Our 200 mm wafer line moves whole batches between cassettes by hand tools, which chip edges and mix up slots.
We need a bench machine that transfers a full batch of upright wafers from one open cassette to another.

1. It moves 25 wafers at once, in order: SEMI M1, 200 mm across, 0.725 mm thick, 1.33 kg a batch. Cassettes follow SEMI E1: open below, 6.35 mm pitch, first slot 25.4 mm from the H-bar face, 0.7 kg empty.
2. Only the wafers' rims may be touched.
3. A transfer takes at most 40 s, not counting the operator's handling of cassettes.
4. Loss of power or air at any moment must not release a wafer or let anything fall.
5. A jam may put no more than 120 N of steady force on the wafers.
6. The operator's hands must be safe from everything that moves.
7. It works in Class 1 clean air flowing downward, at 18 to 26 °C. It is wiped by hand with dilute isopropanol; allow for a push of 20 N on anything within reach.
8. It stays within 400 mm of width and 750 mm from front to back at its fullest reach, cords and hoses aside. Nothing, wafers included, rises above 1,050 mm over the bench. The cassette's seat is at most 475 mm over the bench.
9. Two people carry it: 50 kg at most.
10. It runs on 100 to 240 V through an IEC 60320 C14 inlet, and on house air at 345 kPa through 1/4 inch tube. The drives' exhaust air leaves by another such tube.
11. We expect to buy 60 a year. Aim for a build cost of 9,000 US dollars.

## Design

**What the wafers allow**

Twenty-five wafers at 6.35 mm make a row 152.4 mm long that weighs only 13 N, or 20 N with its cassette. Weight is not the difficulty. The 120 N jam limit and the rule about rims decide how I lift and hold.

Each wafer stands in narrow V slots and sinks until its rim lies on both flanks. It has no play, and its faces stay free. The lift's slots have flanks 10° off the wafer's plane, the retainers' 15°, and both open into a wide mouth that catches a leaning wafer. I mill these combs from PEI and leave them uncoated. Anodised aluminium would be stiffer, but it sets a hard oxide against silicon edges.

**One seat in 400 mm**

Two cassettes on a turntable would save the operator a step. Each is 203 mm long and must be wider than a 200 mm wafer, so the pair sweeps a circle of at least 448 mm. That breaks the width limit. A single fixed seat over the lift is cheapest, but the operator would then change cassettes beneath a held batch.

I choose one seat on a stage that slides 225 mm forward. With the stage out, the cassette's rear face stands 47 mm in front of the nearest held wafer. The operator sets a full cassette, the machine lifts and holds the batch, the operator swaps the cassette, and the machine lowers the batch.

The stage stands on one 12 mm rail at its left and rests on a roller at its right. A second rail would have to be set parallel to the first, and costs more. Two carriages, 38 mm apart, sit about halfway between the stage's end positions. Run out, a 4 kg stage and its cassette load them with 7.1 N m, or about 190 N each, against a 2.84 kN rating. A stepper drives a rack through a 24-tooth pinion of module 1: half its 0.42 N m over 12 mm gives 17.5 N.

**A lift that gives way**

Two 10 mm blades rise through slots in the stage and through the cassette's open bottom. Their combs, 110 mm apart, take each wafer 33° either side of its lowest point.

A screw lift is the obvious drive. With the shuttle's motor and a 10 mm lead it could push 2π × 0.42 / 0.01 = 264 N, so it would need force sensing to protect the wafers. An air cylinder is limited by its regulator and costs less. With a 32 mm bore, a 12 mm rod and 220 kPa it pulls 691 mm² × 0.22 = 152 N. I estimate the moving weight at 49 N empty and 62 N loaded, so a stall puts at most 103 N on the wafers' lower rims. A pressure sensor should stop the lift sooner, at 20 kPa over the taught running pressure, which is 14 N.

The cylinder body is 424 mm long. Under the 367 mm of yoke, blade and comb it would push the seat past 790 mm, so I stand it in a column behind, rod down. The lift runs on a 25 mm shaft. The foremost wafer is 264 mm in front of the shaft and the pull 42 mm behind it, so a stall there tilts the lift with 103 × 0.264 + 152 × 0.042 = 34 N m, and the blades' weight adds about 6. Two dry bushes 140 mm apart take about 290 N each, or 0.5 MPa. A 12 mm rod in an acetal fork stops the lift from turning.

**Holding on with nothing switched on**

Two retainer combs swing in 28° and carry the wafers 16° below their widest line. The lift raises the batch 2 mm above its held place, and sets it down as it sinks. Sliding retainers would need linear guides beside the wafers. Rocking ones need a bush at each end, and their shafts pass through 11 mm holes to drives behind the bulkhead.

The batch presses each retainer outward with 24 N at 22.7 mm from its pivot, so it would open them if the air failed. Solenoid bolts therefore drop 5 mm into notches in the drives. If power fails in mid stroke a bolt only rides on the drive's tail, but the lift is then still under the batch. A spring-applied lock of 600 N grips the lift's rod, and a power-off brake holds the stage with 0.4 / 0.012 = 33 N.

**Hands and particles**

A door across the frame's front would shed particles above the cassette and stand in the stage's way. I leave the front open and let the machine move only while two run buttons are held. Letting go of either cuts the drives' power and vents their air. That alone does not keep hands safe, as point 6 below admits. Tinted acrylic shields cover the sides up to 820 mm over the bench.

The drives sit behind the bulkhead or under the stage, and the bushes run without oil. Clean air falls through the lift well and leaves by 13 slots in the base. Folded guards stand between the parked combs and the gears and drag chain.

**Sixty a year**

Moulds or castings would spread their tooling over very few machines. I mill most of the frame and moving pieces from 6061 aluminium, fold the inner walls from 5052 sheet, and fold the covers from brushed 304 that stands wiping. A plate the size of the lower bulkhead, 305 × 560 × 8 mm, weighs 3.7 kg in aluminium and 10.7 kg in steel, which settles the frame's material. Milling asks for round inside corners and flat setting faces; folding asks for reliefs. Dowels set the alignment, one of a pair often in a slot, so that hole distances may scatter. Ribs, retainer bars and beam blocks each serve left and right.

I buy cylinders, valves, regulators, rod lock, motor with brake, rail, bushes, sensors, switches, power supply and drag chain.

Assembly starts with feet, shaft and rod on the base. The finished lift goes over the shaft, and the lower bulkhead comes down over its neck. Ribs, posts, equipped partitions, sub-deck, stage and decks follow, then the upper bulkhead, retainers, head bars, drives and cylinder. Most wires and all tubes are laid in the open frame. I align all combs with a gauge, still to be designed, then close the covers and fit the shields.

**Against the brief**

1. Batch and cassette: missed as to order, since a cassette can be set the wrong way round. With both set rightly it is met in geometry; the combs' alignment is to be tested.
2. Rims only: to be tested. The open retainers pass the wafers with 2 mm a side, but as they close, their slots clear each wafer by only 2 × sin 16° × tan 15° = 0.15 mm on either face, so the combs must be aligned within that.
3. Time: met by calculation. Each half takes 2 × 2.25 s of shuttle, 2 × 3.9 s of lift and 0.9 s of retainers, so 26 s of the 40 s. Pauses for locks and valves are to be timed.
4. Power or air loss: to be tested. Each position is covered, but the lift may slip a little before the rod lock grips. How far must be worked out from the lock's closing time, as the batch stands only 2 mm above its held place.
5. Jam: met by calculation for the lift, with 103 N, if its regulator's pressure, drift included, proves to stay below (120 + 49) / 691 = 0.24 MPa, and for the stage, with 0.42 / 0.012 = 35 N. A closing retainer can press on wafers in their held place with 52 × 42.5 / 22.7 = 97 N, but harder on one that stands out of place, which is to be tested; above 120 N the retainers need a regulator of their own. I estimate that one wafer buckles near 135 N, which needs a test.
6. Hands: missed. The run buttons are only 197 mm apart, so one wide hand may span both, and nothing keeps out a second person. Stopping distance is to be tested. Before release, a guard pierced for the falling air must enclose the open front and top and the stage's whole travel. Its interlocked door must sink below the cassette to open, and stay locked until everything has stopped.
7. Clean air: particle counts are to be tested with the guard on. A 20 N push at a blade's front end puts 78 N on the guide rod, which springs about 1.2 mm, the blade's end about 5 mm, and returns; lasting shift is to be tested, and only an empty lift may be wiped. Isopropanol can craze acrylic, so the shields need a wiping trial, or PETG instead. Temperature is met: over 8 K the combs' end slots shift 76 × 0.000055 × 8 = 0.03 mm, within point 2's 0.15 mm.
8. Size: met without the guard, at 342 of 400 mm wide, 678 of 750 mm deep with the stage out, 911 of 1,050 mm to the top of the raised wafers, and 414 of 475 mm to the seat. The guard must fit into the 72 mm left in front, even with its door open.
9. Mass: to be checked with the guard. The pieces add up to about 43 kg, which leaves the guard about 7 kg.
10. Supplies: met for the mains, with a C14 inlet and a 100 to 240 V supply. For air it is not shown, with only 25 kPa between the house air and the pressure switch's 320 kPa: the drop through filter-regulator, dump valve and 4 mm tube must be worked out. At a stop the manifold's own air vents inside, through a filter; the dump valve needs a piped exhaust instead.
11. Cost: not costed; quotes, the guard's included, must be set against the 9,000 dollars. The air lift, single seat, single rail and lack of tooling serve it.

Some weak spots stay open. Nothing stops a cassette from being set the wrong way round, and one turned cassette reverses the batch's order. Before release, the seat must get a sensor that finds the H-bar and keeps the machine still without it. Its place has to be found on the cassettes in use, where their two ends differ, and its signal needs a way off the stage, whose cable has all four cores taken. The model still lacks both this sensor and the guard with its interlocked door. With a full cassette run in, I expect the stage's rear to sag 0.2 to 0.4 mm, out of 0.95 mm under the chain bracket. Changing the lift's bushes means taking the lift out. The control program, still to be written, must keep the stage still unless the lift is down.

design.py (build123d, millimetres) builds the pieces and their assembly, and ends with product, the parts list, where each made piece names the folder of its shop programs. Its other words: bodies: what moves as one, the first standing still; joins: how the copies of a body hold; joints: a tree, each at 0 in the pose drawn; after: joints that move first; holds_by: the pair that keeps a setting, or hand, or load; stops: copies that meet at the end of a range; loops: pins that close a linkage; couples: gears, screws, belts and cables; springs: their two ends; order: each copy with the way it comes from, and how far; show: about six seconds of the product at work; along: threaded on before the wire is fixed; carries: the load of its use; yearly: how many are made in a year; spec: the ratings, loads, sizes and flows of such a product; drives: what moves each axis; tools: tool points with their payload; harnesses: wires and cables with their ends, holds and runs, cut to length. Part 1 of 6:

FILE: design.py
"""Batch transfer machine for 25 wafers of 200 mm: shuttle stage, two-blade lift and rocking retainers.

x to the right, y to the rear from the bulkhead's face, z up from the bench."""

from functools import cache
from math import acos, asin, atan, cos, degrees, pi, radians, sin, sqrt, tan

from build123d import *


UP, DOWN, FRONT, REAR, LEFT, RIGHT = (0, 0, 1), (0, 0, -1), (0, -1, 0), (0, 1, 0), (-1, 0, 0), (1, 0, 0)
SIDES = (-1, 1)
ABOVE, BELOW = (Align.CENTER, Align.CENTER, Align.MIN), (Align.CENTER, Align.CENTER, Align.MAX)

# Metric screws: pitch, clearance hole, counterbore, cap head, button head, key
PITCH = {2: 0.4, 3: 0.5, 4: 0.7, 5: 0.8, 6: 1, 8: 1.25}
CLEAR = {2: 2.4, 3: 3.4, 4: 4.5, 5: 5.5, 6: 6.6, 8: 9}
COUNTERBORE = {3: 6.5, 4: 8, 5: 10, 6: 11}
CAP_HEAD = {2: 3.8, 3: 5.5, 4: 7, 5: 8.5, 6: 10}
BUTTON_HEAD = {3: 5.7, 4: 7.6, 5: 9.5, 8: 14}
FLAT_HEAD = 2.24  # diameters, ISO 10642
KEY = {2: 1.5, 3: 2.5, 4: 3, 5: 4, 6: 5, 8: 6}
SUNK = {m: m + 0.5 for m in COUNTERBORE}
G18_D, G18_PITCH, G18_CORE = 9.73, 0.907, 8.8  # G1/8, ISO 228
SLEEVE_EDGE, PIN_EDGE, SHAFT_EDGE = 0.3, 0.5, 0.8  # chamfers of turned pieces
LEAD_IN, EDGE = 0.5, 0.5  # chamfers at the mouth of a seat, and on milled edges that a hand meets
SHAFT_PLAY = 0.02  # comes off a shaft that runs in a bush
CUTTER_R, WELL_R = 3.5, 5.5  # inside corners of milled outlines
DOWEL_D, DOWEL_L, DOWEL_OUT = 4, 10, 4  # ISO 2338, and how far it stands out of the piece that it is pressed in
DOWEL_FLOAT, DOWEL_SEAT = 2, DOWEL_OUT + 1  # of a pair of dowels, one enters a hole and the other a slot that is so much longer than wide; the depth of both

# Wafers (SEMI M1) and their open cassette (SEMI E1)
WAFER_R, WAFER_T, SLOTS, SLOT_PITCH, FIRST_SLOT = 100, 0.725, 25, 6.35, 25.4
BATCH_Y, BATCH_KG, CASSETTE_KG = -155.5, 1.33, 0.7
# Each slot is a narrow V under a flared mouth. A wafer of any thickness sinks until its rim lies on both flanks, so it stands without play and with its faces free;
# to lean it would have to climb them. A V is the angle of its flanks, and its height over the rim
LIFT_SLOT, HOLD_SLOT, SLOT_ROOT, SLOT_MOUTH, SLOT_FLARE = (10, 5.5), (15, 4), 0.4, 3, 30
COMB_WASHER, COMB_WASHER_SEAT = (3.2, 9, 0.8), 9.5  # ISO 7093

# Body
HALF, DEPTH, TOP, CORNER_R = 152.5, 305, 880, 12
BACK, SKIN = 100, 1.2
SKIN_EDGE = 0.3  # brushing breaks all cut edges of cabinet and rear cover by this
INNER, INNER_FRONT, INNER_BACK = HALF - SKIN, SKIN - DEPTH, BACK - SKIN
FOOT_D, FOOT_H, FOOT_STUD = 25, 10, 18
FEET = [(s * 137, y) for s in SIDES for y in (-290, 62)]
BASE_T = 10
VENT, VENT_PITCH, VENTS, VENT_EDGE = (110, 8), 14, 13, 0.3  # the clean air leaves under the lift well
BASE_POCKETS = [(-62, 62, -250, -30), (-138, -90, -270, -15), (90, 125, -150, -15), (-80, 75, -295, -268), (-105, -22, 18, 75)]  # lighten it from below
BASE_POCKET_DEEP = 6
BASE_TOP = FOOT_H + BASE_T

# Bulkhead and ribs
WALL, SEAM, TOP_R = 8, 580, 5
RIB_T, RIB_W, RIB_TOP = 8, 30, 870
RIB_X, RIB_Y, RIB_BACK = INNER - RIB_T / 2, WALL + RIB_W / 2, WALL + RIB_W
LOWER_SCREW_Z, UPPER_SCREW_Z = (60, 200, 340, 566.5), (586.5, 650, 713)
FRAME_SCREWS = [(s * x, WALL / 2) for s in SIDES for x in (40, 110)]
BASE_DOWELS, RIB_DOWEL_Z = [(s * 75, WALL / 2) for s in SIDES], (130, 500, 680)
NECK_SLOT_W, NECK_SLOT_TOP, NECK_SCREWS = 28, 391, [(s * 27, 383) for s in SIDES]
SPARE_HOLES, SPARE_D = [(-98, 738), (-98, 727), (-14, 718), (14, 718), (0, 819), (0, 806), (0, 645), (-13, 618), (13, 618)], 3.3
WAY_X, WAY_Z, GROMMET_D, WAY_D = 125, (115, 290), 22, 18  # ways for cables and tubes
BOND_SCREW = (-123, 408.5)

# Posts, sub-deck and decks
DECK_TOP, DECK_T, DECK_IN = 405, 15, 108
DECK_Z = DECK_TOP - DECK_T
SUB_TOP, SUB_T, WELL_HALF, WELL_FRONT = 377, 10, 63, -244
SUB_Z = SUB_TOP - SUB_T
POST, POST_X, CABINET_SCREW_Z = 20, 119, 189
POST_Y = INNER_FRONT + POST / 2
SPACER_D, SPACER_X, SPACER_Y = 14, 138, -287
SUB_SCREW_X, SUB_DOWEL_X, DECK_SCREW_X = (95, 130), 78, (117, 135)

# Partitions and service panel
SHEET, FLANGE = 2, 22
PARTITION_X, PARTITION_Y = 66, (-246, -2)
BAY_X = PARTITION_X + SHEET
PARTITION_SCREWS = [(s * 80, y) for s in SIDES for y in (-35, -215)]
WELL_WALL_SCREWS, WELL_WALL_NOTCH = [(x, -258) for x in (-27, 55)], (-36, 6)
SERVICE_HALF, SERVICE_TOP, SERVICE_GAP = 140, 150, 50
SERVICE_SCREWS = [(s * x, 85) for s in SIDES for x in (50, 130)]
INLET, INLET_CUT = (110, 110), (27.5, 32)
REGULATOR, REGULATOR_AT, REGULATOR_HOLES, GAUGE_D, KNOB_D, KNOB_Z = 40, (-100, 130), [(s * 14, -15) for s in SIDES], 27, 36, (36, 62)
ELBOW_H, ELBOW_ROOT = 13, 2
UNIONS, UNION_D, UNION_L = [(REGULATOR_AT[0] + REGULATOR / 2 + ELBOW_H, 45), (-129, 95)], 14, 18  # supply, under the regulator's inlet, and exhaust
EARTH_STUDS, EARTH_WAYS = [(78, 85, BASE_TOP + SHEET), (102, -165, BASE_TOP), (-118, 45, BASE_TOP), (90, -288, BASE_TOP), (104, 40, BASE_TOP)], (FRONT, FRONT, RIGHT, LEFT, RIGHT)
LOCK_T, LUG_T, LUG_L, LUG_AXIS = 0.5, 0.8, 18, 2.2

# Cabinet, rear cover and control panel
CABINET_NOTCHES = [(-106, -88, 12), (-88, -69, 6.5), (-41, -36, 6.5), (-3, 6, 6.5), (74.5, 82.5, 6.5)]
CABINET_SIDE_Y = (-250, -40)
COVER_TOP, COVER_GAP, COVER_SCREW_Z = 874, 0.5, (100, 480, 810)
WINDOW_R, WINDOW_HALF, WINDOW_EAR_HALF, WINDOW_Z, WINDOW_EAR_Z, WINDOW_TOP = 7, 89, 113, 200, 298, 354
# The panel lies in rebates of the posts, behind the cabinet's window, so the cabinet comes off without a lead on it
PANEL_T, PANEL_GAP, PANEL_LAP, PANEL_R, PANEL_EAR_Z = 3, 0.2, 5, 3, 282
PANEL_Y, PANEL_REBATE, PANEL_SCREWS = INNER_FRONT + PANEL_GAP, PANEL_T + PANEL_GAP, [(s * POST_X, z) for s in SIDES for z in (290, 340)]
PANEL_STUD, COVER_STUD, STUD_FLANGE, STUD_FLANGE_T = (60, 215), (40, 220), 5.5, 1  # they earth the panel and the rear cover
# Each control: barrel, its pitch, its nut across flats, and its places
CONTROLS = {
    "power": (16, 1, 19, [(-47.5, 263)]),
    "run": (12, 0.75, 14, [(s * 98.5, 316.5) for s in SIDES]),
    "manual": (7, 0.75, 9, [(60, 277.5 - 14 * k) for k in range(3)]),
    "mode": (6, 0.75, 8, [(-10, 268)]),
    "lamp": (6, 0.75, 8, [(-47.5, 285.5)]),
}
BARREL_L, BUTTON_TRAVEL, LAMP_L = 20, 1.5, 16
TOGGLE, TOGGLE_TAB, TOGGLE_PITCH, TOGGLE_SWING = (7.9, 13.2, 9.7), (2, 0.8, 4.2), 4.7, 25

# Head guard and shields
HEAD_Z, HEAD_H, FRONT_BAR_T, SIDE_BAR_T = 799, 50, 15, 10
SIDE_BAR_IN, SIDE_BAR_X = HALF - SIDE_BAR_T, HALF - SIDE_BAR_T / 2
REBATE, CORNER_SCREW_Y, CORNER_SCREW_DZ = 12, -296, 15
EAR_T, EAR_HALF, EAR_R, EAR_SCREW_DZ = 12, 52, 8, 44.5
SHIELD_T, SHIELD_Y, SHIELD_Z, SHIELD_R = 5, (-303, -3), (390, 820), 10
STANDOFF_D, STANDOFF_L, STANDOFF_Y = 7, 12, (-278, -28)
STANDOFF_Z = (DECK_Z + DECK_T / 2, 792)

# Wafer sensors on the bulkhead
SENSOR_BLOCK, SENSOR_Z, SENSOR_SCREW_X = (38, 12, 20), 591, 13.5
LIFT_SENSOR_D, HEAD_SENSOR_D, SENSOR_PITCH, HEAD_SENSOR, SENSOR_L = 12, 18, 1, (28, 814), 45

# Lift; heights on it count from the yoke's underside
LIFT_STROKE, LIFT_RAISED, LIFT_LOW = 350, 261, 22
YOKE_T, YOKE_HALF, NECK_W, YOKE_WINDOW = 15, 61, 25, (76, 125)
ARM_X, ARM_T, ARM_W, ARM_H = 55, 10, 164, 330
ARM_SCREW_DY, COMB_SCREW_DY = (-70, -42, -14, 14, 42, 70), (-70, 0, 70)
COMB_L, COMB_H, COMB_LAP, COMB_BEVEL, COMB_LAND, COMB_FLOOR = 170, 37, 15, 8.5, 1.5, 12
COMB_TOP = YOKE_T + ARM_H + COMB_H - COMB_LAP
COMB_SHIFT, COMB_RECESS = 2, 2.5  # slotted holes
COMB_FLOOR_TILT = degrees(asin(ARM_X / WAFER_R))  # the slots are tangent to the rim
SHAFT_D, SHAFT_Y, ROD_D, ROD_X, SEAT = 25, 32, 12, 70, 3
SHAFT_THREAD, ROD_THREAD = (8, 16), (5, 16)  # size and depth
LIFT_BLOCK, LIFT_BUSH, WIPER_D, WIPER_H, WIPER_LIP = (52, 40, 170), (SHAFT_D, 28, 25), 32, 5, 2
BLOCK_SCREWS = [(s * 20, t * 13) for s in SIDES for t in SIDES]
BLOCK_DOWEL_X, ARM_DOWEL_DY = 21, 56
FORK_X, FORK_W, FORK_T, FORK_SCREW_X, FORK_WASHER = (36, 80), 36, 10, (42, 53), (4.3, 9, 0.8)
FORK_DOWELS = [(sum(FORK_SCREW_X) / 2, t * 13) for t in SIDES]  # they set the lift's heading
SHAFT_HEAD, SHAFT_HEAD_Z, SHAFT_HEAD_SCREW_X = (200, 44, 15), 570, (-90, -34, 34, 90)
SHAFT_TOP = SHAFT_HEAD_Z + SHAFT_HEAD[2] / 2
LOW_STOP, HIGH_STOP, LOW_STOP_L, HIGH_STOP_L = (0, -15), (21, SHAFT_Y), 16, 30
CYLINDER_Y, CYLINDER_STROKE, CYLINDER_NOSE, CYLINDER_CAP, CYLINDER_TUBE = 74, 360, 24, 17, 33.6
CYLINDER_BORE, CYLINDER_ROD, NOSE_PITCH, NOSE_L, NOSE_NUT = 32, 12, 2, 22, (32, 8)
CYLINDER_L, CYLINDER_CAP_R, NOSE_SEAT, LIFT_SWITCH_L = CYLINDER_STROKE + 64, 18.5, CYLINDER_NOSE + 0.2, 24
ROD_OUT, ROD_END = 68, 22  # how far the drawn-in rod stands out of the cap, and its thread
BRIDGE_TOP, BRIDGE_T, BRIDGE_Y, BRIDGE_OPEN, BRIDGE_SCREW_Y = 445.5, 12, (9, 55, INNER_BACK), 125, (14, 32)
BACK_SCREWS = [(s * 85, BRIDGE_TOP - BRIDGE_T / 2) for s in SIDES]  # draw the rear cover onto the bridge, which sets its interlock's travel
# The rod lock hangs under the cylinder's nose; its spring clamps the rod, and air frees it
ROD_LOCK, ROD_LOCK_HOLES, ROD_LOCK_STAND, CARTRIDGE_D, CARTRIDGE_OUT = (52, 38, 24), [(s * 21, t * 13) for s in SIDES for t in SIDES], 12, 20, 52
ROD_LOCK_Z = BRIDGE_TOP - BRIDGE_T - ROD_LOCK_STAND - ROD_LOCK[2] / 2
RAISING_KPA, LOWERING_KPA = 220, 100
COUPLER_D, COUPLER_FLANGE, COUPLER_FLANGE_T, COUPLER_SEAT, COUPLER_PLAY = 15, 24, 4, 4.5, 0.2
COUPLER_L, COUPLER_THREAD = YOKE_T - COUPLER_SEAT + COUPLER_PLAY, (10, 1.25)
WAFER_OVER_COMB = sqrt(WAFER_R**2 - ARM_X**2) - COMB_FLOOR
HANDOVER = 2  # the lift raises the held wafers by this
HELD_Z = LIFT_LOW + LIFT_STROKE + COMB_TOP + WAFER_OVER_COMB - HANDOVER

# Stage and nest; y as with the stage in
SHUTTLE_STROKE = 225
STAGE_HALF, STAGE_FRONT, STAGE_REAR, STAGE_T, STAGE_Z, STAGE_R, STAGE_EDGE = 106, -322, -2, 15, 393, 6, 1
ARM_SLOT = (17, 174)
STAGE_POCKET, STAGE_POCKET_DEEP, GROOVE = (72, -228, -30), 11, 5
WIRE_X, WIRE_R, WIRE_TURN_X, WIRE_NOTCH, CROSS_GROOVE_Y, CABLE_GROOVE_Y, BUTTON_WIRE_X, BUTTON_WIRE_Z = 87, 9, 80, (15, 12), -44, -36, 8, 6.5
LEAD_BUSH, WIRE_SLEEVE = (6, 9, 6), (3, 4, 16)  # bore, outside and length
NEST_HALF, NEST_EAR_HALF, NEST_FRONT, NEST_EAR_Y, NEST_REAR, NEST_T = 85, 94, -315, -113, -5, 6
NEST_SCREWS = [(s * 57, y) for s in SIDES for y in (-251, -60)] + [(0, -240)]
NEST_HOLE, NEST_EDGE_HOLE_X = (-38, -185), 22
NEST_BAR_W, NEST_RAIL_H, NEST_BAR_SCREW_X = 25, 12, 50
NEST_RAIL_IN, NEST_RAIL_Y, NEST_LEAD_IN, NEST_RAIL_SCREW_X, NEST_RAIL_SCREW_DY = 68, (-289, -115), 5, 79.5, (-62, 0, 62)
NOTCH_PIN_Z = (NEST_RAIL_H - NEST_LEAD_IN) / 2  # the pins take the centre notches of the cassette's tracks, SEMI E1
BEAM_BLOCK, BEAM_RIB, BEAM_X, BEAM_Y, BEAM_Z, BEAM_SCREW_DY = (24, 28, 15), (11.5, 21), 82, -99, 3, 9.5
BEAM_SENSOR = (4, 13)  # its beam lies so low that only a seated cassette breaks it
H_BAR_Y = BATCH_Y + (SLOTS - 1) * SLOT_PITCH / 2 + FIRST_SLOT
STOP_HALF, STOP_T, STOP_H, STOP_FOOT, STOP_FOOT_T, STOP_SCREW_X, STOP_SCREW_Y = 83, 13, 35, 36, 8, 88, -25
STOP_CHEEK, STOP_R, STOP_HOLES, STOP_HOLE = (10.5, 29), 4.5, [(s * 24.5, 0, 24) for s in SIDES], (6, 4)
HOOD, HOOD_CHEEK, HOOD_ROOF, HOOD_WALL, HOOD_SCREW_X, HOOD_SCREW_Z = (58, 20), 4, 6, 4, 18.5, 4.5
STAGE_BUTTON, STAGE_BUTTON_SCREW_X = (27, 10, 7), 9
# The stage's wire ways, each as its depth and the corners of its middle line
WIRE_WAYS = [
    (STAGE_POCKET_DEEP, [(BUTTON_WIRE_X, STAGE_POCKET[1] + GROOVE), (BUTTON_WIRE_X, STAGE_FRONT - HOOD_WALL + WIRE_SLEEVE[2])]),
    (GROOVE, [(-WIRE_X, BEAM_Y), (-WIRE_X, CROSS_GROOVE_Y), (WIRE_X, CROSS_GROOVE_Y), (WIRE_X, BEAM_Y)]),
    (GROOVE, [(STAGE_POCKET[0] / 2 - WIRE_R, CABLE_GROOVE_Y), (WIRE_TURN_X, CABLE_GROOVE_Y), (WIRE_TURN_X, STAGE_REAR - GROOVE)]),
]

# Shuttle guides and drive
RAIL_X, RAIL_L, RAIL_Y, RAIL_PITCH, RAIL_HOLES, RAIL_W, RAIL_H, RAIL_SINK = -95.5, 300, -152, 25, 12, 12, 8, 4.5
CARRIAGE, CARRIAGE_Y, CARRIAGE_SPAN, CARRIAGE_SUNK = (27, 34.7, 13), -265, 38, 4  # two carriages take the overhang
CARRIAGE_HOLES = [(s * 7.5, t * 10) for s in SIDES for t in SIDES]
PAD_HOLES = [(x, y + t * CARRIAGE_SPAN / 2) for t in SIDES for y, x in CARRIAGE_HOLES]
CARRIAGE_SCREWS = [(RAIL_X + x, CARRIAGE_Y + y) for x, y in PAD_HOLES]
RAIL_SCREW_DY = [(k - (RAIL_HOLES - 1) / 2) * RAIL_PITCH for k in range(RAIL_HOLES)]
MODULE, PINION_TEETH, PRESSURE_ANGLE, BACKLASH = 1, 24, 20, 0.1
PINION_R = MODULE * PINION_TEETH / 2
PINION_Z, PINION_HUB_D, PINION_HUB_H, PINION_FACE = 378, 16, 6.5, 7.5
MOTOR_X, MOTOR_Y, MOTOR_SIDE, MOTOR_L, MOTOR_HOLES, MOTOR_PILOT, MOTOR_SHAFT = -60, -274, 42.3, 40, 31, 22, 5
MOTOR_SEAT = MOTOR_PILOT + 0.1
BRAKE_L = 30
RACK_X, RACK_BACK, RACK_H, RACK_GAPS = MOTOR_X - PINION_R, 8, 8, 83
RACK_Y = MOTOR_Y + SHUTTLE_STROKE - 36 * pi * MODULE
RACK_SCREW_DX, STRIP_SCREW_DY = -4.5, (-105, -35, 35, 105)
# Rail, rack and carriages are pushed against dowels as they are screwed down, which sets the gears' centre distance
STAGE_DOWELS = ([(RAIL_X + (RAIL_W + DOWEL_D) / 2, RAIL_Y + RAIL_SCREW_DY[k]) for k in (1, -2)]
                + [(RACK_X - RACK_BACK - DOWEL_D / 2, RACK_Y + STRIP_SCREW_DY[k]) for k in (0, -1)])
CARRIAGE_DOWELS = [(RAIL_X - (CARRIAGE[0] + DOWEL_D) / 2, CARRIAGE_Y + t * 24) for t in SIDES]
STAGE_DOWEL, CARRIAGE_DOWEL = (8, 2), (16, 8)  # length, and how far they stand out
RUNNER, RUNNER_X, RUNNER_Y = (6, 250, 5), 78.5, -175
ROLLER_D, ROLLER_Y, ROLLER_BLOCK, ROLLER_BLOCK_X, ROLLER_SCREW_DY = 10, -290, (10, 26, 11), 88, 8
ROLLER_Z = STAGE_Z - RUNNER[2] - ROLLER_D / 2
DOG, DOG_X, DOG_Y, DOG_SCREW_DY = (10, 20, 12.5), 70, -24, 5
BUFFER_D, BUFFER_H = 12, 8
BUFFER_Y = (DOG_Y - SHUTTLE_STROKE - (DOG[1] + BUFFER_D) / 2, DOG_Y + (DOG[1] + BUFFER_D) / 2)
FLAG_X, FLAG_PIN, SLOT_SENSOR_Y, SLOT_SENSOR_HOLES = -38.5, (3, 16), (-249.5, -298), 19
FLAG_Y = (SLOT_SENSOR_Y[0] + SHUTTLE_STROKE, SLOT_SENSOR_Y[1])

# Guards on the well's rim, between the parked combs and the gears and drag chain; sizes count from their inner corners
GUARD_X, GUARD_T, GUARD_H, GUARD_L, GUARD_FOOT, GUARD_FOOT_Y, GUARD_RETURN = 62.5, 1, 14.5, 224, 12.5, 18, 20
GUARD_SCREWS = [(8, y) for y in (40, 120, 200)]

# The stage's drag chain lies on its side on the sub deck: a link's height and width, the room inside, and the end brackets' ears
CHAIN, CHAIN_ROOM, CHAIN_R, CHAIN_PITCH, CHAIN_LINKS, CHAIN_BENT = (8, 8.7), 5, 28, 10, 22, 9
CHAIN_END, CHAIN_SCREW_DX = (20, 10, 2.5), (8.5, 15.5)
CHAIN_STAND = 6.35  # 1/4 inch spacers keep the moving bracket off the sub deck when the loaded stage sags
CHAIN_SPARE = 5  # stays straight at the moving bracket with the stage out; with the stage in, 12.5 does at the fixed one
STAGE_CHAIN_X, CHAIN_Y, CHAIN_END_Z = 87, -23, STAGE_Z - CHAIN_STAND
CHAIN_X, CHAIN_BEND_Y, CHAIN_RUN = STAGE_CHAIN_X + 2 * CHAIN_R, CHAIN_Y - SHUTTLE_STROKE - CHAIN_SPARE, (CHAIN_LINKS - CHAIN_BENT) * CHAIN_PITCH - CHAIN_SPARE
STAGE_CHAIN_SCREWS = [(STAGE_CHAIN_X + dx, CHAIN_Y + CHAIN_END[1] / 2) for dx in CHAIN_SCREW_DX]
DECK_CHAIN_SCREWS = [(CHAIN_X - dx, CHAIN_BEND_Y + CHAIN_RUN + CHAIN_END[1] / 2) for dx in CHAIN_SCREW_DX]
CHAIN_WAY, SENSOR_WAY, SUB_CABLE_D, SUB_WAY_D = (134, -84), (-15, -276), 16, 13  # bushed holes in the sub deck, which pass the plugs

# Retainers; sizes on them count from their pivots, outward and up
PIVOT_X = 115
RETAINER_W, RETAINER_TOP, RETAINER_UNDER, BUSH_FLANGE = 20, 10, -14, 1
BEARING_BLOCK, BEARING_TILT, BEARING_SCREW_DX = (46, 22, 24), 14, 16.5
RETAINER_L = -2 * (BATCH_Y + BEARING_BLOCK[1] + BUSH_FLANGE)
HOLD_COMB, HOLD_FLOOR_TILT, HOLD_SCREW_DX, HOLD_RECESS = (26, 190, 19), 12, 6, 6.5
PIVOT_D, PIVOT_L, PIVOT_SEAT, PIVOT_THREAD = 8, 13, 4, (4, 8)
ROCK_D, ROCK_SEAT, BEARING_SEAT, CROSS_PIN, CROSS_PIN_IN = 10, 25, 12, 3, 17
LEVER_ARM, LEVER_L, LEVER_W, LEVER_T, LEVER_HUB, LEVER_Y, DRIVE_PIN = 40, 48, 14, 8, 20, 75, 5
# A spring in each bar's front bore holds it against the rear bush, so that its slots count from the bulkhead without end play
SPRING_WIRE, SPRING_D, SPRING_COILS, SPRING_FREE = 0.8, 7.4, 7, 24
SPRING_Y = (FRONT_BAR_T - DEPTH - PIVOT_SEAT + PIVOT_L, BATCH_Y - RETAINER_L / 2 + ROCK_SEAT)
ROCK_Y = (BATCH_Y + RETAINER_L / 2 - ROCK_SEAT + 1, LEVER_Y + LEVER_T / 2 + 1)
CROSS_PIN_Y = (BATCH_Y + RETAINER_L / 2 - CROSS_PIN_IN, LEVER_Y)

# Retainer drives
DRIVE_STROKE = 20
SWING = 2 * degrees(atan(DRIVE_STROKE / 2 / LEVER_ARM))
PLATE_T, PLATE_Z, PLATE_NOTCH, PLATE_SCREW_Z = 6, (698, 841), (70, 770), (705, 785)
PLATE_Y = RIB_BACK + PLATE_T
DRIVE_Y, DRIVE_Z, GUIDE_Z, GUIDE_D, DRIVE_BUSH = 59, 748, 724, 8, (8, 10, 12)
DRIVE_L, DRIVE_BLOCK_Y, DRIVE_BLOCK_Z, DRIVE_TAIL = 30, (46, 70), (715, 775), (24, 10)
DRIVE_X = PIVOT_X + DRIVE_STROKE / 2
INNER_T, OUTER_T, END_BLOCK_Z, END_SCREW_Z = 8, 10, (714, 764), (722, 756)
INNER_X, OUTER_X = DRIVE_X - DRIVE_STROKE - (DRIVE_L + INNER_T) / 2, DRIVE_X + (DRIVE_L + OUTER_T) / 2
COMPACT, COMPACT_L, COMPACT_HOLES, COMPACT_PORT = 29, 60, 18, 6
COMPACT_X = INNER_X - INNER_T / 2 - COMPACT_L

# Fail-safe bolts, as dropped with their heads on their guides; the plunger's sizes count down from the solenoid's middle, pulled in
SOLENOID, SOLENOID_T, SOLENOID_AXIS, SOLENOID_HOLES, COIL_D = (16, 14, 30), 1.2, 7.9, 15, 11.4
PLUNGER_D, PLUNGER_SEAT, PLUNGER_CLIP, PLUNGER_EYE, PLUNGER_END, PLUNGER_SLOT = 5.5, -6, 20, 23.3, 26, (1.65, 5)
BOLT_X, BOLT_Y, BOLT_Z, BOLT_D, BOLT_STROKE = 96, PLATE_Y + SOLENOID_AXIS, 789, 6, 6
BOLT_L, BOLT_HEAD, BOLT_TONGUE, BOLT_EYE, LINK_PIN = BOLT_Z + BOLT_STROKE - DRIVE_BLOCK_Z[1] - 1, (10, 7.3), (1.5, 5.3), 5.2, (2, 6)
BOLT_GUIDE, BOLT_BUSH, BOLT_SCREW_DX, BOLT_NOTCH = (30, 14, 12), (BOLT_D, 8, 10), 10, BOLT_D + 1
SOLENOID_Z = BOLT_Z + BOLT_EYE + PLUNGER_EYE + BOLT_STROKE

# Interlock switches (V3) of cabinet and rear cover; each stands with its pressed plunger on the sheet
INTERLOCK, INTERLOCK_HOLES, INTERLOCK_TAB = (27.8, 15.9, 10.3), [(s * 11.1, -s * 5.15) for s in SIDES], (0.5, 4.8, 8)
INTERLOCK_PLUNGER, INTERLOCK_PRESS = (6.3, 10.75, INTERLOCK[2] / 2), 1.85
INTERLOCK_TABS = [((-9, -INTERLOCK[1] / 2), FRONT), *[((INTERLOCK[0] / 2, y), RIGHT) for y in (-1.5, 4.5)]]  # common, open, closed
CABINET_INTERLOCK = (POST_X - POST / 2 - INTERLOCK[2], INNER_FRONT + INTERLOCK_PLUNGER[1] - INTERLOCK_PRESS, 220)
COVER_INTERLOCK = (62, INNER_BACK - INTERLOCK_PLUNGER[1] + INTERLOCK_PRESS, BRIDGE_TOP)

# The bays: middles as (y, z), and the holes about them
BOARD, BOARD_R, BOARD_AT, BOARD_STAND = (160, 100, 1.6), 2, (-125, 265), 10
BOARD_HOLES = [(u, t * 45) for u in (-75, 0, 75) for t in SIDES]
SOCKET_U, SOCKET_V, SOCKET_PITCH, TOP_SOCKET_V = 71, 34, 7.5, 44
RUN_SOCKETS, PANEL_SOCKETS = ("left run", "right run"), ("mode", "lift button", "shuttle button", "comb button")
SENSOR_SOCKETS = ("lift down", "lift wafer", "lift up", "head wafer", "left closed", "left open", "right closed", "right open")
BOLT_SOCKETS, VALVE_SOCKETS, SHUTTLE_SOCKETS = ("left bolt", "right bolt"), ("lift valve", "left valve", "right valve"), ("shuttle out", "shuttle in")
BOARD_SOCKETS = {
    **{name: (s * SOCKET_U, SOCKET_V - SOCKET_PITCH * k) for s, names in zip(SIDES, ((*RUN_SOCKETS, "lamp", *PANEL_SOCKETS), SENSOR_SOCKETS + BOLT_SOCKETS)) for k, name in enumerate(names)},
    **{name: (u, TOP_SOCKET_V) for name, u in zip(("pressure", *VALVE_SOCKETS, "motor", "dump valve", *SHUTTLE_SOCKETS, "stage", "cover"), (-62, -51, -40, -29, -14, 9, 20, 32, 46, 58))},
    "cabinet": (-SOCKET_U, -20), "supply": (-62, -42), "lock valve": (-45.5, 20), "brake": (26, 24), "lift pressure": (55, -43),
}
SUPPLY_AT, SUPPLY_HOLES, SUPPLY_PITCH = (-110, 140), [(s * 37, t * 31) for s in SIDES for t in SIDES], 9.5

# Manifold and valves; x runs to the front, y up, and z out from the partition
MANIFOLD, MANIFOLD_AT, MANIFOLD_HOLES = (50, 100, 28), (-165, 270), [(u, t * 43) for u in (-5.5, 18) for t in SIDES]
LOCK_STATION, *STATIONS = (19 * (k - 1.5) for k in range(4))  # the rod lock's valve has only the first outlet
SUPPLY_PORT, EXHAUST_PORT, OUTLETS = 16.5, -5.5, [(5.5, 6), (-16.5, 22)]  # x of the galleries; x and z of each valve's two outlets
VALVE_PORTS, GALLERY_Z, PORT_D = (SUPPLY_PORT, EXHAUST_PORT, *[x for x, _ in OUTLETS]), MANIFOLD[2] / 2, 2.8
VALVE, VALVE_PILOT, VALVE_SCREWS, PORT_RING, PORT_RING_SEAT = (50, 18, 24), (34, 17, 15), [(s * 11, s * 6) for s in SIDES], (4, 1), 0.8
FITTING_H, FITTING_GRIP = 16.7, 15
THROTTLE_PORT, THROTTLE_MOUTH, STRAIGHT_THROTTLE_L = 12, 22, 26
PORT_REGULATOR, GAUGE_PORT, GAUGE_BOSS, PRESSURE_SENSOR_L = (15, 40), 26, 11, 22
DUMP_VALVE, DUMP_NIPPLE, DUMP_COIL, NEEDLE_TURN = (22, 22, 30), 5, (30, 28, 22), 35

# The board in the stage's pocket, where the leads of button and beam meet the chain's cable
STAGE_BOARD, STAGE_BOARD_Y, STAGE_BOARD_STAND, STAGE_BOARD_HOLES = (50, 30, 1.6), -95, 3, [(s * 19, -8) for s in SIDES]
STAGE_SOCKETS = {"sender": (-16, 8), "cable": (0, 8), "receiver": (16, 8), "button": (BUTTON_WIRE_X, -8)}

# The sockets' JST series and ways. No switch or sensor fits a socket that feeds a load: on the control board the inputs are XH, the coils and the motor PH
# and the interlocks ZE; on the stage board the button alone is ZE
PLUGS = {
    ("XH", 2): (*PANEL_SOCKETS, "pressure"),
    ("XH", 3): (*SENSOR_SOCKETS, *SHUTTLE_SOCKETS, "lift pressure"),
    ("XH", 4): (*RUN_SOCKETS, "stage"),
    ("PH", 2): (*BOLT_SOCKETS, "dump valve", "lock valve", "brake"),
    ("PH", 3): VALVE_SOCKETS,
    ("PH", 4): ("motor",),
    ("EH", 2): ("lamp",),  # its socket is live without the run buttons, so no coil may fit it
    ("ZE", 2): ("cabinet", "cover"),
    ("VH", 2): ("supply",),
    ("PH side entry", 2): ("sender",),
    ("PH side entry", 3): ("receiver",),
    ("PH side entry", 4): ("cable",),
    ("ZE side entry", 2): ("button",),
}
# The control board's sockets from J1 on
SOCKET_ORDER = ("supply", "programming", *PANEL_SOCKETS, "pressure", *SENSOR_SOCKETS, *SHUTTLE_SOCKETS, "stage", "lift pressure", "cover", "cabinet", *RUN_SOCKETS,
                "dump valve", "lamp", *VALVE_SOCKETS, "lock valve", *BOLT_SOCKETS, "brake", "motor")
INLET_TAB, INLET_TABS, INLET_DEEP = (0.8, 6.3, 8), [(7, 3), (-7, 3), (0, 7)], 24  # live, neutral, earth

# Across tubes and cables
TUBE_D, MAINS_D, EARTH_D, SIGNAL_D, SENSOR_CABLE_D, MOTOR_CABLE_D, CABLE_D, LEAD_SLEEVE = 4, 5.6, 2.6, 2.7, 3.5, 4.2, 2.8, 5

# Tie points. Each is the foot of its saddle or base, the way that its face looks, and the way that its bundle runs
SADDLE, SADDLE_FLOOR, SADDLE_WELL, TIE_SLOT, TIE_BRIDGE = (12, 15, 6.5), 1.8, 8.2, (4, 1.3), 1
TIE_BASE, TIE_BASE_FLOOR, TIE_BASE_BRIDGE = (13, 13, 3.5), 1.2, (7, 4)
PILLAR_L, PILLAR_AF, PILLAR_THREAD, PILLAR_STUD = 45, 7, 10, 7  # pillars bring a saddle in line with a bush, and over the board's plugs
PILLAR_X, PILLAR_Y, WELL_FACE, SHAFT_HEAD_BACK, PANEL_BACK = BAY_X + PILLAR_L, (-225, -22), WELL_FRONT - SHEET, WALL + SHAFT_HEAD[1], PANEL_Y + PANEL_T
MAINS_WAY_Z, PANEL_WAY_Z, POWER_X = 130, 292.5, CONTROLS["power"][3][0][0]
RIB_TIE_Y, RIB_TIE_Z = 28, (70, 555, 640, 720)
BAY_PILLARS = {
    "tubes in": ((-PILLAR_X, PILLAR_Y[1], WAY_Z[1]), LEFT, REAR),
    "column in": ((PILLAR_X, PILLAR_Y[1], WAY_Z[1]), RIGHT, REAR), "panel in": ((PILLAR_X, PILLAR_Y[0], 272), RIGHT, FRONT),
    "mains in": ((PILLAR_X, PILLAR_Y[1], WAY_Z[0]), RIGHT, FRONT), "mains middle": ((PILLAR_X, SUPPLY_AT[0], 85), RIGHT, FRONT),
    "mains fork": ((PILLAR_X, PILLAR_Y[0], MAINS_WAY_Z), RIGHT, FRONT),
}
COLUMN_PILLARS = {name: ((s * WAY_X, WALL + PILLAR_L, 350), REAR, UP) for s, name in zip(SIDES, ("tubes rise", "column rise"))}
BOND_SADDLES = {name: ((-100, WALL, z), REAR, UP) for name, z in (("bond low", 145), ("bond high", 285))}
RIB_SADDLES = {name: ((RIB_X - RIB_T / 2, RIB_TIE_Y, z), LEFT, UP) for name, z in zip(("rib foot", "rib low", "rib middle", "rib high"), RIB_TIE_Z)}
HEAD_SADDLES = {**{name: ((x, SHAFT_HEAD_BACK, SHAFT_HEAD_Z), REAR, way) for name, x, way in (("tubes head", -62, UP), ("head left", -34, DOWN), ("head right", 40, DOWN))},
                "head top": ((52, 44, SHAFT_TOP), UP, LEFT)}
HEAD_PILLARS = {"tubes across": ((-20, 45, SHAFT_TOP + PILLAR_L), UP, RIGHT)}
PLATE_SADDLES = {name: ((x, RIB_BACK, 760), FRONT, LEFT) for name, x in (("plate right", 98), ("plate middle", 0))}
DECK_SADDLES = {name: ((x, y, SUB_Z), DOWN, way) for name, x, y, way in (
    ("deck rear", 108, -140, FRONT), ("deck front", 108, -225, FRONT), ("sensor fork", 12, -275, LEFT),
    ("motor rear", 134, -160, FRONT), ("motor middle", 134, -235, FRONT), ("motor front", 36, -292, LEFT))}
WALL_SADDLES = {name: ((x, WELL_FACE, z), FRONT, way) for name, x, z, way in (
    ("wall right", 38, 342, LEFT), ("wall left", -44, 287, LEFT), ("mains wall", 20, MAINS_WAY_Z, LEFT), ("mains rise", POWER_X, 185, UP))}
SADDLES = BAY_PILLARS | COLUMN_PILLARS | HEAD_PILLARS | BOND_SADDLES | RIB_SADDLES | HEAD_SADDLES | PLATE_SADDLES | DECK_SADDLES | WALL_SADDLES
PANEL_BASES = {name: ((x, PANEL_BACK, z), REAR, way) for name, x, z, way in (
    ("panel foot", 30, 228, UP), ("panel right", 70, 300, RIGHT), ("panel middle", -12, PANEL_WAY_Z, LEFT), ("panel left", -88, PANEL_WAY_Z, LEFT))}
POCKET_TIE_Y = (-185, -58)  # in line with the stage board's sockets, on the side to which each looks
STAGE_BASES = {f"{name} tie": ((u, POCKET_TIE_Y[v > 0] - SHUTTLE_STROKE, STAGE_Z + STAGE_T - STAGE_POCKET_DEEP), UP, REAR) for name, (u, v) in STAGE_SOCKETS.items()}
DRIVE_BASES = {"riser": ((-COMPACT_X - COMPACT_L / 2, DRIVE_Y + COMPACT / 2, DRIVE_Z), REAR, UP)}
BAY_BASES = {"earth rise": ((BAY_X, -185, 95), RIGHT, UP)}
TIE_BASES = PANEL_BASES | STAGE_BASES | DRIVE_BASES | BAY_BASES


# Features that many pieces share


def on(way, points):
    """Places on a face that looks along way."""
    return [Plane(origin=point, z_dir=way).location for point in points]


def feet(*tables):
    """Where the tie points of these tables stand."""
    return [foot for table in tables for foot, _, _ in table.values()]


def square(x, y, pitch):
    return [(x + s * pitch / 2, y + t * pitch / 2) for s in SIDES for t in SIDES]


def span(u0, u1, v0, v1, radius=0, mode=Mode.ADD):
    """A rectangle between its edges, in the open sketch."""
    with Locations(((u0 + u1) / 2, (v0 + v1) / 2)):
        if radius:
            RectangleRounded(abs(u1 - u0), abs(v1 - v0), radius, mode=mode)
        else:
            Rectangle(abs(u1 - u0), abs(v1 - v0), mode=mode)


def rounds(*steps, mode=Mode.ADD):
    """Cylinders on the z axis, each as (diameter, from, to)."""
    for d, z0, z1 in steps:
        with Locations((0, 0, z0)):
            Cylinder(d / 2, z1 - z0, align=ABOVE, mode=mode)


def bored(places, d, depth):
    with Locations(*places):
        Cylinder(d / 2, depth, align=BELOW, mode=Mode.SUBTRACT)


def tapped(places, m, depth):
    """A blind thread, drilled two pitches deeper."""
    bored(places, m, depth)
    bored(places, m - PITCH[m], depth + 2 * PITCH[m])


def seat(places, d, depth):
    """A reamed or bored hole with a lead-in."""
    bored(places, d, depth)
    with Locations(*places):
        Cone(d / 2, d / 2 + LEAD_IN, LEAD_IN, align=BELOW, mode=Mode.SUBTRACT)


def dowelled(places, pressed=False):
    seat(places, DOWEL_D, DOWEL_L - DOWEL_OUT + 1 if pressed else DOWEL_SEAT)


def dowel_slots(way, points, toward):
    """Slots with a lead-in, in a face that looks along way. Each points toward the pair's other dowel, and holds its own only across that line."""
    for point in points:
        face = Plane(origin=point, x_dir=toward, z_dir=way)
        with BuildSketch(face) as slot:
            SlotCenterToCenter(DOWEL_FLOAT, DOWEL_D)
        extrude(slot.sketch, amount=-DOWEL_SEAT, mode=Mode.SUBTRACT)
        with BuildSketch(face) as mouth:
            SlotCenterToCenter(DOWEL_FLOAT, DOWEL_D + 2 * LEAD_IN)
        extrude(mouth.sketch, amount=-LEAD_IN, taper=45, mode=Mode.SUBTRACT)


def counterbored(places, m, depth):
    bored(places, CLEAR[m], depth)
    bored(places, COUNTERBORE[m], SUNK[m])


def countersunk(places, m, depth):
    bored(places, CLEAR[m], depth)
    with Locations(*places):
        Cone(m / 2, FLAT_HEAD * m / 2, 0.62 * m, align=BELOW, mode=Mode.SUBTRACT)


def slot_flank(angle, high):
    """Root, shoulder and lip of one side of a slot, from the middle of the wafer's rim."""
    slope = tan(radians(angle))
    shoulder = WAFER_T / 2 + high * slope
    return (SLOT_ROOT / 2, (SLOT_ROOT - WAFER_T) / 2 / slope), (shoulder, high), (shoulder + SLOT_MOUTH * tan(radians(SLOT_FLARE)), high + SLOT_MOUTH)


def wafer_slots(floor, length, slot):
    """On the plane floor, x runs along the comb and y rises from the wafers' rims."""
    flank = slot_flank(*slot)
    with BuildSketch(floor) as slots:
        with GridLocations(SLOT_PITCH, 1, SLOTS, 1):
            Polygon(*flank, *[(-x, y) for x, y in reversed(flank)], align=None)
    extrude(slots.sketch, amount=length, both=True, mode=Mode.SUBTRACT)


# Frame


def make_base_plate():
    with BuildPart() as base:
        with BuildSketch():
            span(-INNER, INNER, INNER_FRONT, INNER_BACK, CORNER_R - SKIN)  # the rear corners leave the cover's bends free to spring
            with Locations((0, BATCH_Y)):
                with GridLocations(1, VENT_PITCH, 1, VENTS):
                    SlotOverall(*VENT, mode=Mode.SUBTRACT)
        extrude(amount=BASE_T)
        with BuildSketch():
            for pocket in BASE_POCKETS:
                span(*pocket, 7)
        extrude(amount=BASE_POCKET_DEEP, mode=Mode.SUBTRACT)
        pierced = base.faces().filter_by(Plane.XY).filter_by_position(Axis.Z, BASE_POCKET_DEEP - 1, BASE_T + 1)
        chamfer([edge for face in pierced for vent in face.inner_wires() for edge in vent.edges()], VENT_EDGE)
        bored(on(DOWN, FEET + [LOW_STOP]), 6, BASE_T)
        bored(on(DOWN, PARTITION_SCREWS + WELL_WALL_SCREWS + SERVICE_SCREWS + [stud[:2] for stud in EARTH_STUDS]), 4, BASE_T)
        counterbored(on(DOWN, FRAME_SCREWS), 4, BASE_T)
        bored(on(DOWN, [(s * RIB_X, RIB_Y) for s in SIDES]), CLEAR[4], BASE_T)
        left, right = ((x, y, BASE_T) for x, y in BASE_DOWELS)
        dowelled(on(UP, [left]))
        dowel_slots(UP, [right], LEFT)
        counterbored(on(DOWN, [(s * POST_X, POST_Y) for s in SIDES]), 6, BASE_T)
        for x, d, m in ((0, SHAFT_D, SHAFT_THREAD[0]), (ROD_X, ROD_D, ROD_THREAD[0])):
            seat(on(UP, [(x, SHAFT_Y, BASE_T)]), d, SEAT)
            bored(on(DOWN, [(x, SHAFT_Y)]), CLEAR[m], BASE_T)
        for s in SIDES:
            tapped(on((s, 0, 0), [(s * INNER, y, BASE_T / 2) for y in CABINET_SIDE_Y]), 3, 8)
    return base.part

def make_lower_bulkhead():
    with BuildPart() as plate:
        with BuildSketch(Plane.XZ):
            span(-HALF, HALF, 0, SEAM - BASE_TOP)
            RectangleRounded(NECK_SLOT_W, 2 * (NECK_SLOT_TOP - BASE_TOP), WELL_R, mode=Mode.SUBTRACT)
        extrude(amount=-WALL)
        counterbored(on(FRONT, [(s * RIB_X, 0, z - BASE_TOP) for s in SIDES for z in LOWER_SCREW_Z]), 4, WALL)
        counterbored(on(FRONT, [(x, 0, SHAFT_HEAD_Z - BASE_TOP) for x in SHAFT_HEAD_SCREW_X]), 4, WALL)
        for xs, z in ((SUB_SCREW_X, SUB_Z + SUB_T / 2), (DECK_SCREW_X, DECK_Z + DECK_T / 2)):
            bored(on(FRONT, [(s * x, 0, z - BASE_TOP) for s in SIDES for x in xs]), CLEAR[4], WALL)
        bored(on(FRONT, [(s * WAY_X, 0, z - BASE_TOP) for s in SIDES for z in WAY_Z]), GROMMET_D, WALL)
        bored(on(FRONT, [(BOND_SCREW[0], 0, BOND_SCREW[1] - BASE_TOP)]), CLEAR[3], WALL)
        bored(on(FRONT, [(x, 0, z - BASE_TOP) for x, _, z in feet(BOND_SADDLES, COLUMN_PILLARS)]), 4, WALL)
        bored(on(FRONT, [(x, 0, z - BASE_TOP) for x, z in NECK_SCREWS]), 4, WALL)
        tapped(on(DOWN, FRAME_SCREWS), 4, 12)
        dowelled(on(DOWN, BASE_DOWELS), pressed=True)
        left, right = ((s * SUB_DOWEL_X, 0, SUB_Z + SUB_T / 2 - BASE_TOP) for s in SIDES)
        dowelled(on(FRONT, [left]))
        dowel_slots(FRONT, [right], LEFT)
        low, high = ([(s * RIB_X, WALL, z - BASE_TOP) for s in SIDES] for z in RIB_DOWEL_Z if z < SEAM)
        dowelled(on(REAR, high))
        dowel_slots(REAR, low, UP)
    return plate.part


def bearing_screws():
    tilt = radians(BEARING_TILT)
    return [(s * (PIVOT_X + t * BEARING_SCREW_DX * cos(tilt)), HEAD_Z + t * BEARING_SCREW_DX * sin(tilt)) for s in SIDES for t in SIDES]


def make_upper_bulkhead():
    def face(points):
        return on(FRONT, [(x, 0, z - SEAM) for x, z in points])

    with BuildPart() as plate:
        with BuildSketch(Plane.XZ) as outline:
            span(-HALF, HALF, 0, TOP - SEAM)
            fillet(outline.vertices().group_by(Axis.Y)[-1], TOP_R)
        extrude(amount=-WALL)
        chamfer(plate.edges().filter_by(Axis.X).group_by(Axis.Z)[0].sort_by(Axis.Y)[0], EDGE)  # the seam
        counterbored(face([(s * RIB_X, z) for s in SIDES for z in UPPER_SCREW_Z]), 4, WALL)
        bored(face([(s * RIB_X, HEAD_Z + t * EAR_SCREW_DZ) for s in SIDES for t in SIDES]), CLEAR[4], WALL)
        bored(face([(s * PIVOT_X, HEAD_Z) for s in SIDES]), ROCK_D + 1, WALL)
        bored(face(bearing_screws()), 4, WALL)
        bored(face([HEAD_SENSOR]), HEAD_SENSOR_D, WALL)
        bored(face([(0, SENSOR_Z)]), LIFT_SENSOR_D + 0.5, WALL)
        bored(face([(s * SENSOR_SCREW_X, SENSOR_Z) for s in SIDES]), 3, WALL)
        bored(face(SPARE_HOLES), SPARE_D, WALL)
        dowelled(on(REAR, [(s * RIB_X, WALL, z - SEAM) for s in SIDES for z in RIB_DOWEL_Z if z > SEAM]))
    return plate.part


def make_rib():
    with BuildPart() as rib:
        Box(RIB_T, RIB_W, RIB_TOP - BASE_TOP, align=ABOVE)
        heights = LOWER_SCREW_Z + UPPER_SCREW_Z + (HEAD_Z - EAR_SCREW_DZ, HEAD_Z + EAR_SCREW_DZ)
        tapped(on(FRONT, [(0, -RIB_W / 2, z - BASE_TOP) for z in heights]), 4, 12)
        tapped(on(REAR, [(0, RIB_W / 2, z - BASE_TOP) for z in PLATE_SCREW_Z]), 4, 12)
        tapped(on(DOWN, [(0, 0)]), 4, 12)
        bored(on(RIGHT, [(RIB_T / 2, 0, z - BASE_TOP) for z in COVER_SCREW_Z]), 3, RIB_T)
        bored(on(RIGHT, [(RIB_T / 2, RIB_TIE_Y - RIB_Y, z - BASE_TOP) for z in RIB_TIE_Z]), 4, RIB_T)
        dowelled(on(FRONT, [(0, -RIB_W / 2, z - BASE_TOP) for z in RIB_DOWEL_Z]), pressed=True)
        for s in SIDES:  # sunk from both sides, so that one rib serves left and right
            countersunk(on((s, 0, 0), [(s * RIB_T / 2, y - RIB_Y, BRIDGE_TOP - BRIDGE_T / 2 - BASE_TOP) for y in BRIDGE_SCREW_Y]), 4, RIB_T)
    return rib.part


def make_post():
    with BuildPart() as post:
        Box(POST, POST, SUB_Z - BASE_TOP, align=ABOVE)
        with BuildSketch(Plane.XZ.offset(POST / 2)):  # the panel's rebate
            span(-POST, POST, PANEL_EAR_Z - 1 - BASE_TOP, SUB_Z)
        extrude(amount=-PANEL_REBATE, mode=Mode.SUBTRACT)
        tapped(on(FRONT, [(0, PANEL_REBATE - POST / 2, z - BASE_TOP) for x, z in PANEL_SCREWS if x > 0]), 3, 8)
        tapped(on(DOWN, [(0, 0)]) + on(UP, [(0, 0, SUB_Z - BASE_TOP)]), 6, 15)
        bored(on(FRONT, [(0, -POST / 2, CABINET_SCREW_Z - BASE_TOP)]), 4, POST)
        tapped(on(LEFT, [(-POST / 2, CABINET_INTERLOCK[1] - v - POST_Y, CABINET_INTERLOCK[2] + u - BASE_TOP) for u, v in INTERLOCK_HOLES]), 3, 7.5)
    return post.part


def guard_screws():
    return [(s * (GUARD_X + x), WELL_FRONT + y) for s in SIDES for x, y in GUARD_SCREWS]


def make_sub_deck():
    def top(points):
        return on(UP, [(x, y, SUB_T) for x, y in points])

    with BuildPart() as deck:
        with BuildSketch() as outline:
            span(-INNER, INNER, INNER_FRONT, 0)
            fillet(outline.vertices().group_by(Axis.Y)[0], CORNER_R - SKIN)
            RectangleRounded(2 * WELL_HALF, -2 * WELL_FRONT, WELL_R, mode=Mode.SUBTRACT)
        extrude(amount=SUB_T)
        counterbored(top([(s * POST_X, POST_Y) for s in SIDES]), 6, SUB_T)
        bored(top([(s * SPACER_X, SPACER_Y) for s in SIDES]), CLEAR[5], SUB_T)
        bored(top(PARTITION_SCREWS + WELL_WALL_SCREWS + [foot[:2] for foot in feet(DECK_SADDLES)]), 4, SUB_T)
        seat(on(DOWN, [(MOTOR_X, MOTOR_Y)]), MOTOR_SEAT, SUB_T)
        counterbored(top(square(MOTOR_X, MOTOR_Y, MOTOR_HOLES)), 3, SUB_T)
        bored(on(DOWN, CARRIAGE_SCREWS), CLEAR[3], SUB_T)
        bored(on(DOWN, CARRIAGE_SCREWS), COUNTERBORE[3], CARRIAGE_SUNK)
        bored(top([(DOG_X, y) for y in BUFFER_Y] + DECK_CHAIN_SCREWS + guard_screws()), 3, SUB_T)
        bored(top(CARRIAGE_DOWELS), DOWEL_D, SUB_T)
        bored(top([(ROLLER_BLOCK_X, ROLLER_Y + t * ROLLER_SCREW_DY) for t in SIDES]), 3, SUB_T)
        bored(top([(FLAG_X + s * SLOT_SENSOR_HOLES / 2, y) for s in SIDES for y in SLOT_SENSOR_Y]), 3, SUB_T)
        bored(top([SENSOR_WAY]), SUB_CABLE_D, SUB_T)
        bored(top([CHAIN_WAY]), GROMMET_D, SUB_T)
        tapped(on(REAR, [(s * x, 0, SUB_T / 2) for s in SIDES for x in SUB_SCREW_X]), 4, 13.5)
        dowelled(on(REAR, [(s * SUB_DOWEL_X, 0, SUB_T / 2) for s in SIDES]), pressed=True)
        for s in SIDES:
            tapped(on((s, 0, 0), [(s * INNER, y, SUB_T / 2) for y in CABINET_SIDE_Y]), 3, 8)
    return deck.part


def make_right_deck():
    with BuildPart() as deck:
        with BuildSketch() as outline:
            span(DECK_IN - HALF, 0, -DEPTH, 0)
            fillet(outline.vertices().group_by(Axis.Y)[0].sort_by(Axis.X)[-1], CORNER_R)
        extrude(amount=DECK_T)
        tapped(on(DOWN, [(SPACER_X - HALF, SPACER_Y)]), 5, 9)
        tapped(on(REAR, [(x - HALF, 0, DECK_T / 2) for x in DECK_SCREW_X]), 4, 13.5)
        tapped(on(RIGHT, [(0, y, DECK_T / 2) for y in STANDOFF_Y]), 3, 9.5)
    return deck.part


def make_left_deck():
    return mirror(make_right_deck(), Plane.YZ)


def sleeve(bore, d, length):
    with BuildPart() as part:
        Cylinder(d / 2, length, align=ABOVE)
        chamfer(part.edges().filter_by(GeomType.CIRCLE), SLEEVE_EDGE)
        Hole(bore / 2)
    return part.part


def make_deck_spacer():
    return sleeve(CLEAR[5], SPACER_D, DECK_Z - SUB_TOP)


def channel(side, height):
    """The section of a folded wall, in the open sketch; it is folded to this height or up to 0.4 under, and the screws draw its flanges home."""
    span(0, side * 2 * FLANGE, 0, height, 2 * SHEET)
    span(side * SHEET, side * 3 * FLANGE, SHEET, height - SHEET, SHEET, Mode.SUBTRACT)
    span(0, side * FLANGE, 0, height, mode=Mode.INTERSECT)


def partition(side, units):
    """A channel that walls the lift well, with its flanges toward the bay"""
    height = SUB_Z - BASE_TOP
    with BuildPart() as wall:
        with BuildSketch(Plane.XZ.offset(-PARTITION_Y[1])):
            channel(side, height)
        extrude(amount=PARTITION_Y[1] - PARTITION_Y[0])
        bored(on(DOWN, [(x - side * PARTITION_X, y) for x, y in PARTITION_SCREWS if x * side > 0]), CLEAR[4], height)
        for (y, z), holes, m in units:
            bored(on((-side, 0, 0), [(0, y + u, z + v - BASE_TOP) for u, v in holes]), CLEAR[m], SHEET)
        bored(on((-side, 0, 0), [(0, y, z - BASE_TOP) for x, y, z in feet(BAY_PILLARS) if x * side > 0]), CLEAR[4], SHEET)
    return wall.part


def make_air_partition():
    with BuildPart() as wall:
        add(partition(-1, [(MANIFOLD_AT, MANIFOLD_HOLES, 4)]))
        x, y = CARRIAGE_SCREWS[-1]
        with BuildSketch(Plane.XY.offset(SUB_Z - BASE_TOP)):  # the way to a carriage screw
            span(-2 * FLANGE, x + PARTITION_X + 5, INNER_FRONT, y + 5, 2)
        extrude(amount=-SHEET, mode=Mode.SUBTRACT)
    return wall.part


def make_electric_partition():
    return partition(1, [(BOARD_AT, BOARD_HOLES, 3), (SUPPLY_AT, SUPPLY_HOLES, 3)])


def make_well_wall():  # keeps hands in the lift well from the panel's wiring
    height, half = SUB_Z - BASE_TOP, PARTITION_X - COVER_GAP
    with BuildPart() as wall:
        with BuildSketch(Plane.YZ):
            channel(-1, height)
        extrude(amount=half, both=True)
        with BuildSketch(Plane.XZ):  # clears the shuttle motor
            span(-2 * half, WELL_WALL_NOTCH[0], height - WELL_WALL_NOTCH[1], 2 * height, 1)
        extrude(amount=FLANGE, mode=Mode.SUBTRACT)
        bored(on(DOWN, [(x, y - WELL_FRONT) for x, y in WELL_WALL_SCREWS]), CLEAR[4], height)
        bored(on(REAR, [(x, 0, z - BASE_TOP) for x, _, z in feet(WALL_SADDLES)]), CLEAR[4], SHEET)
    return wall.part
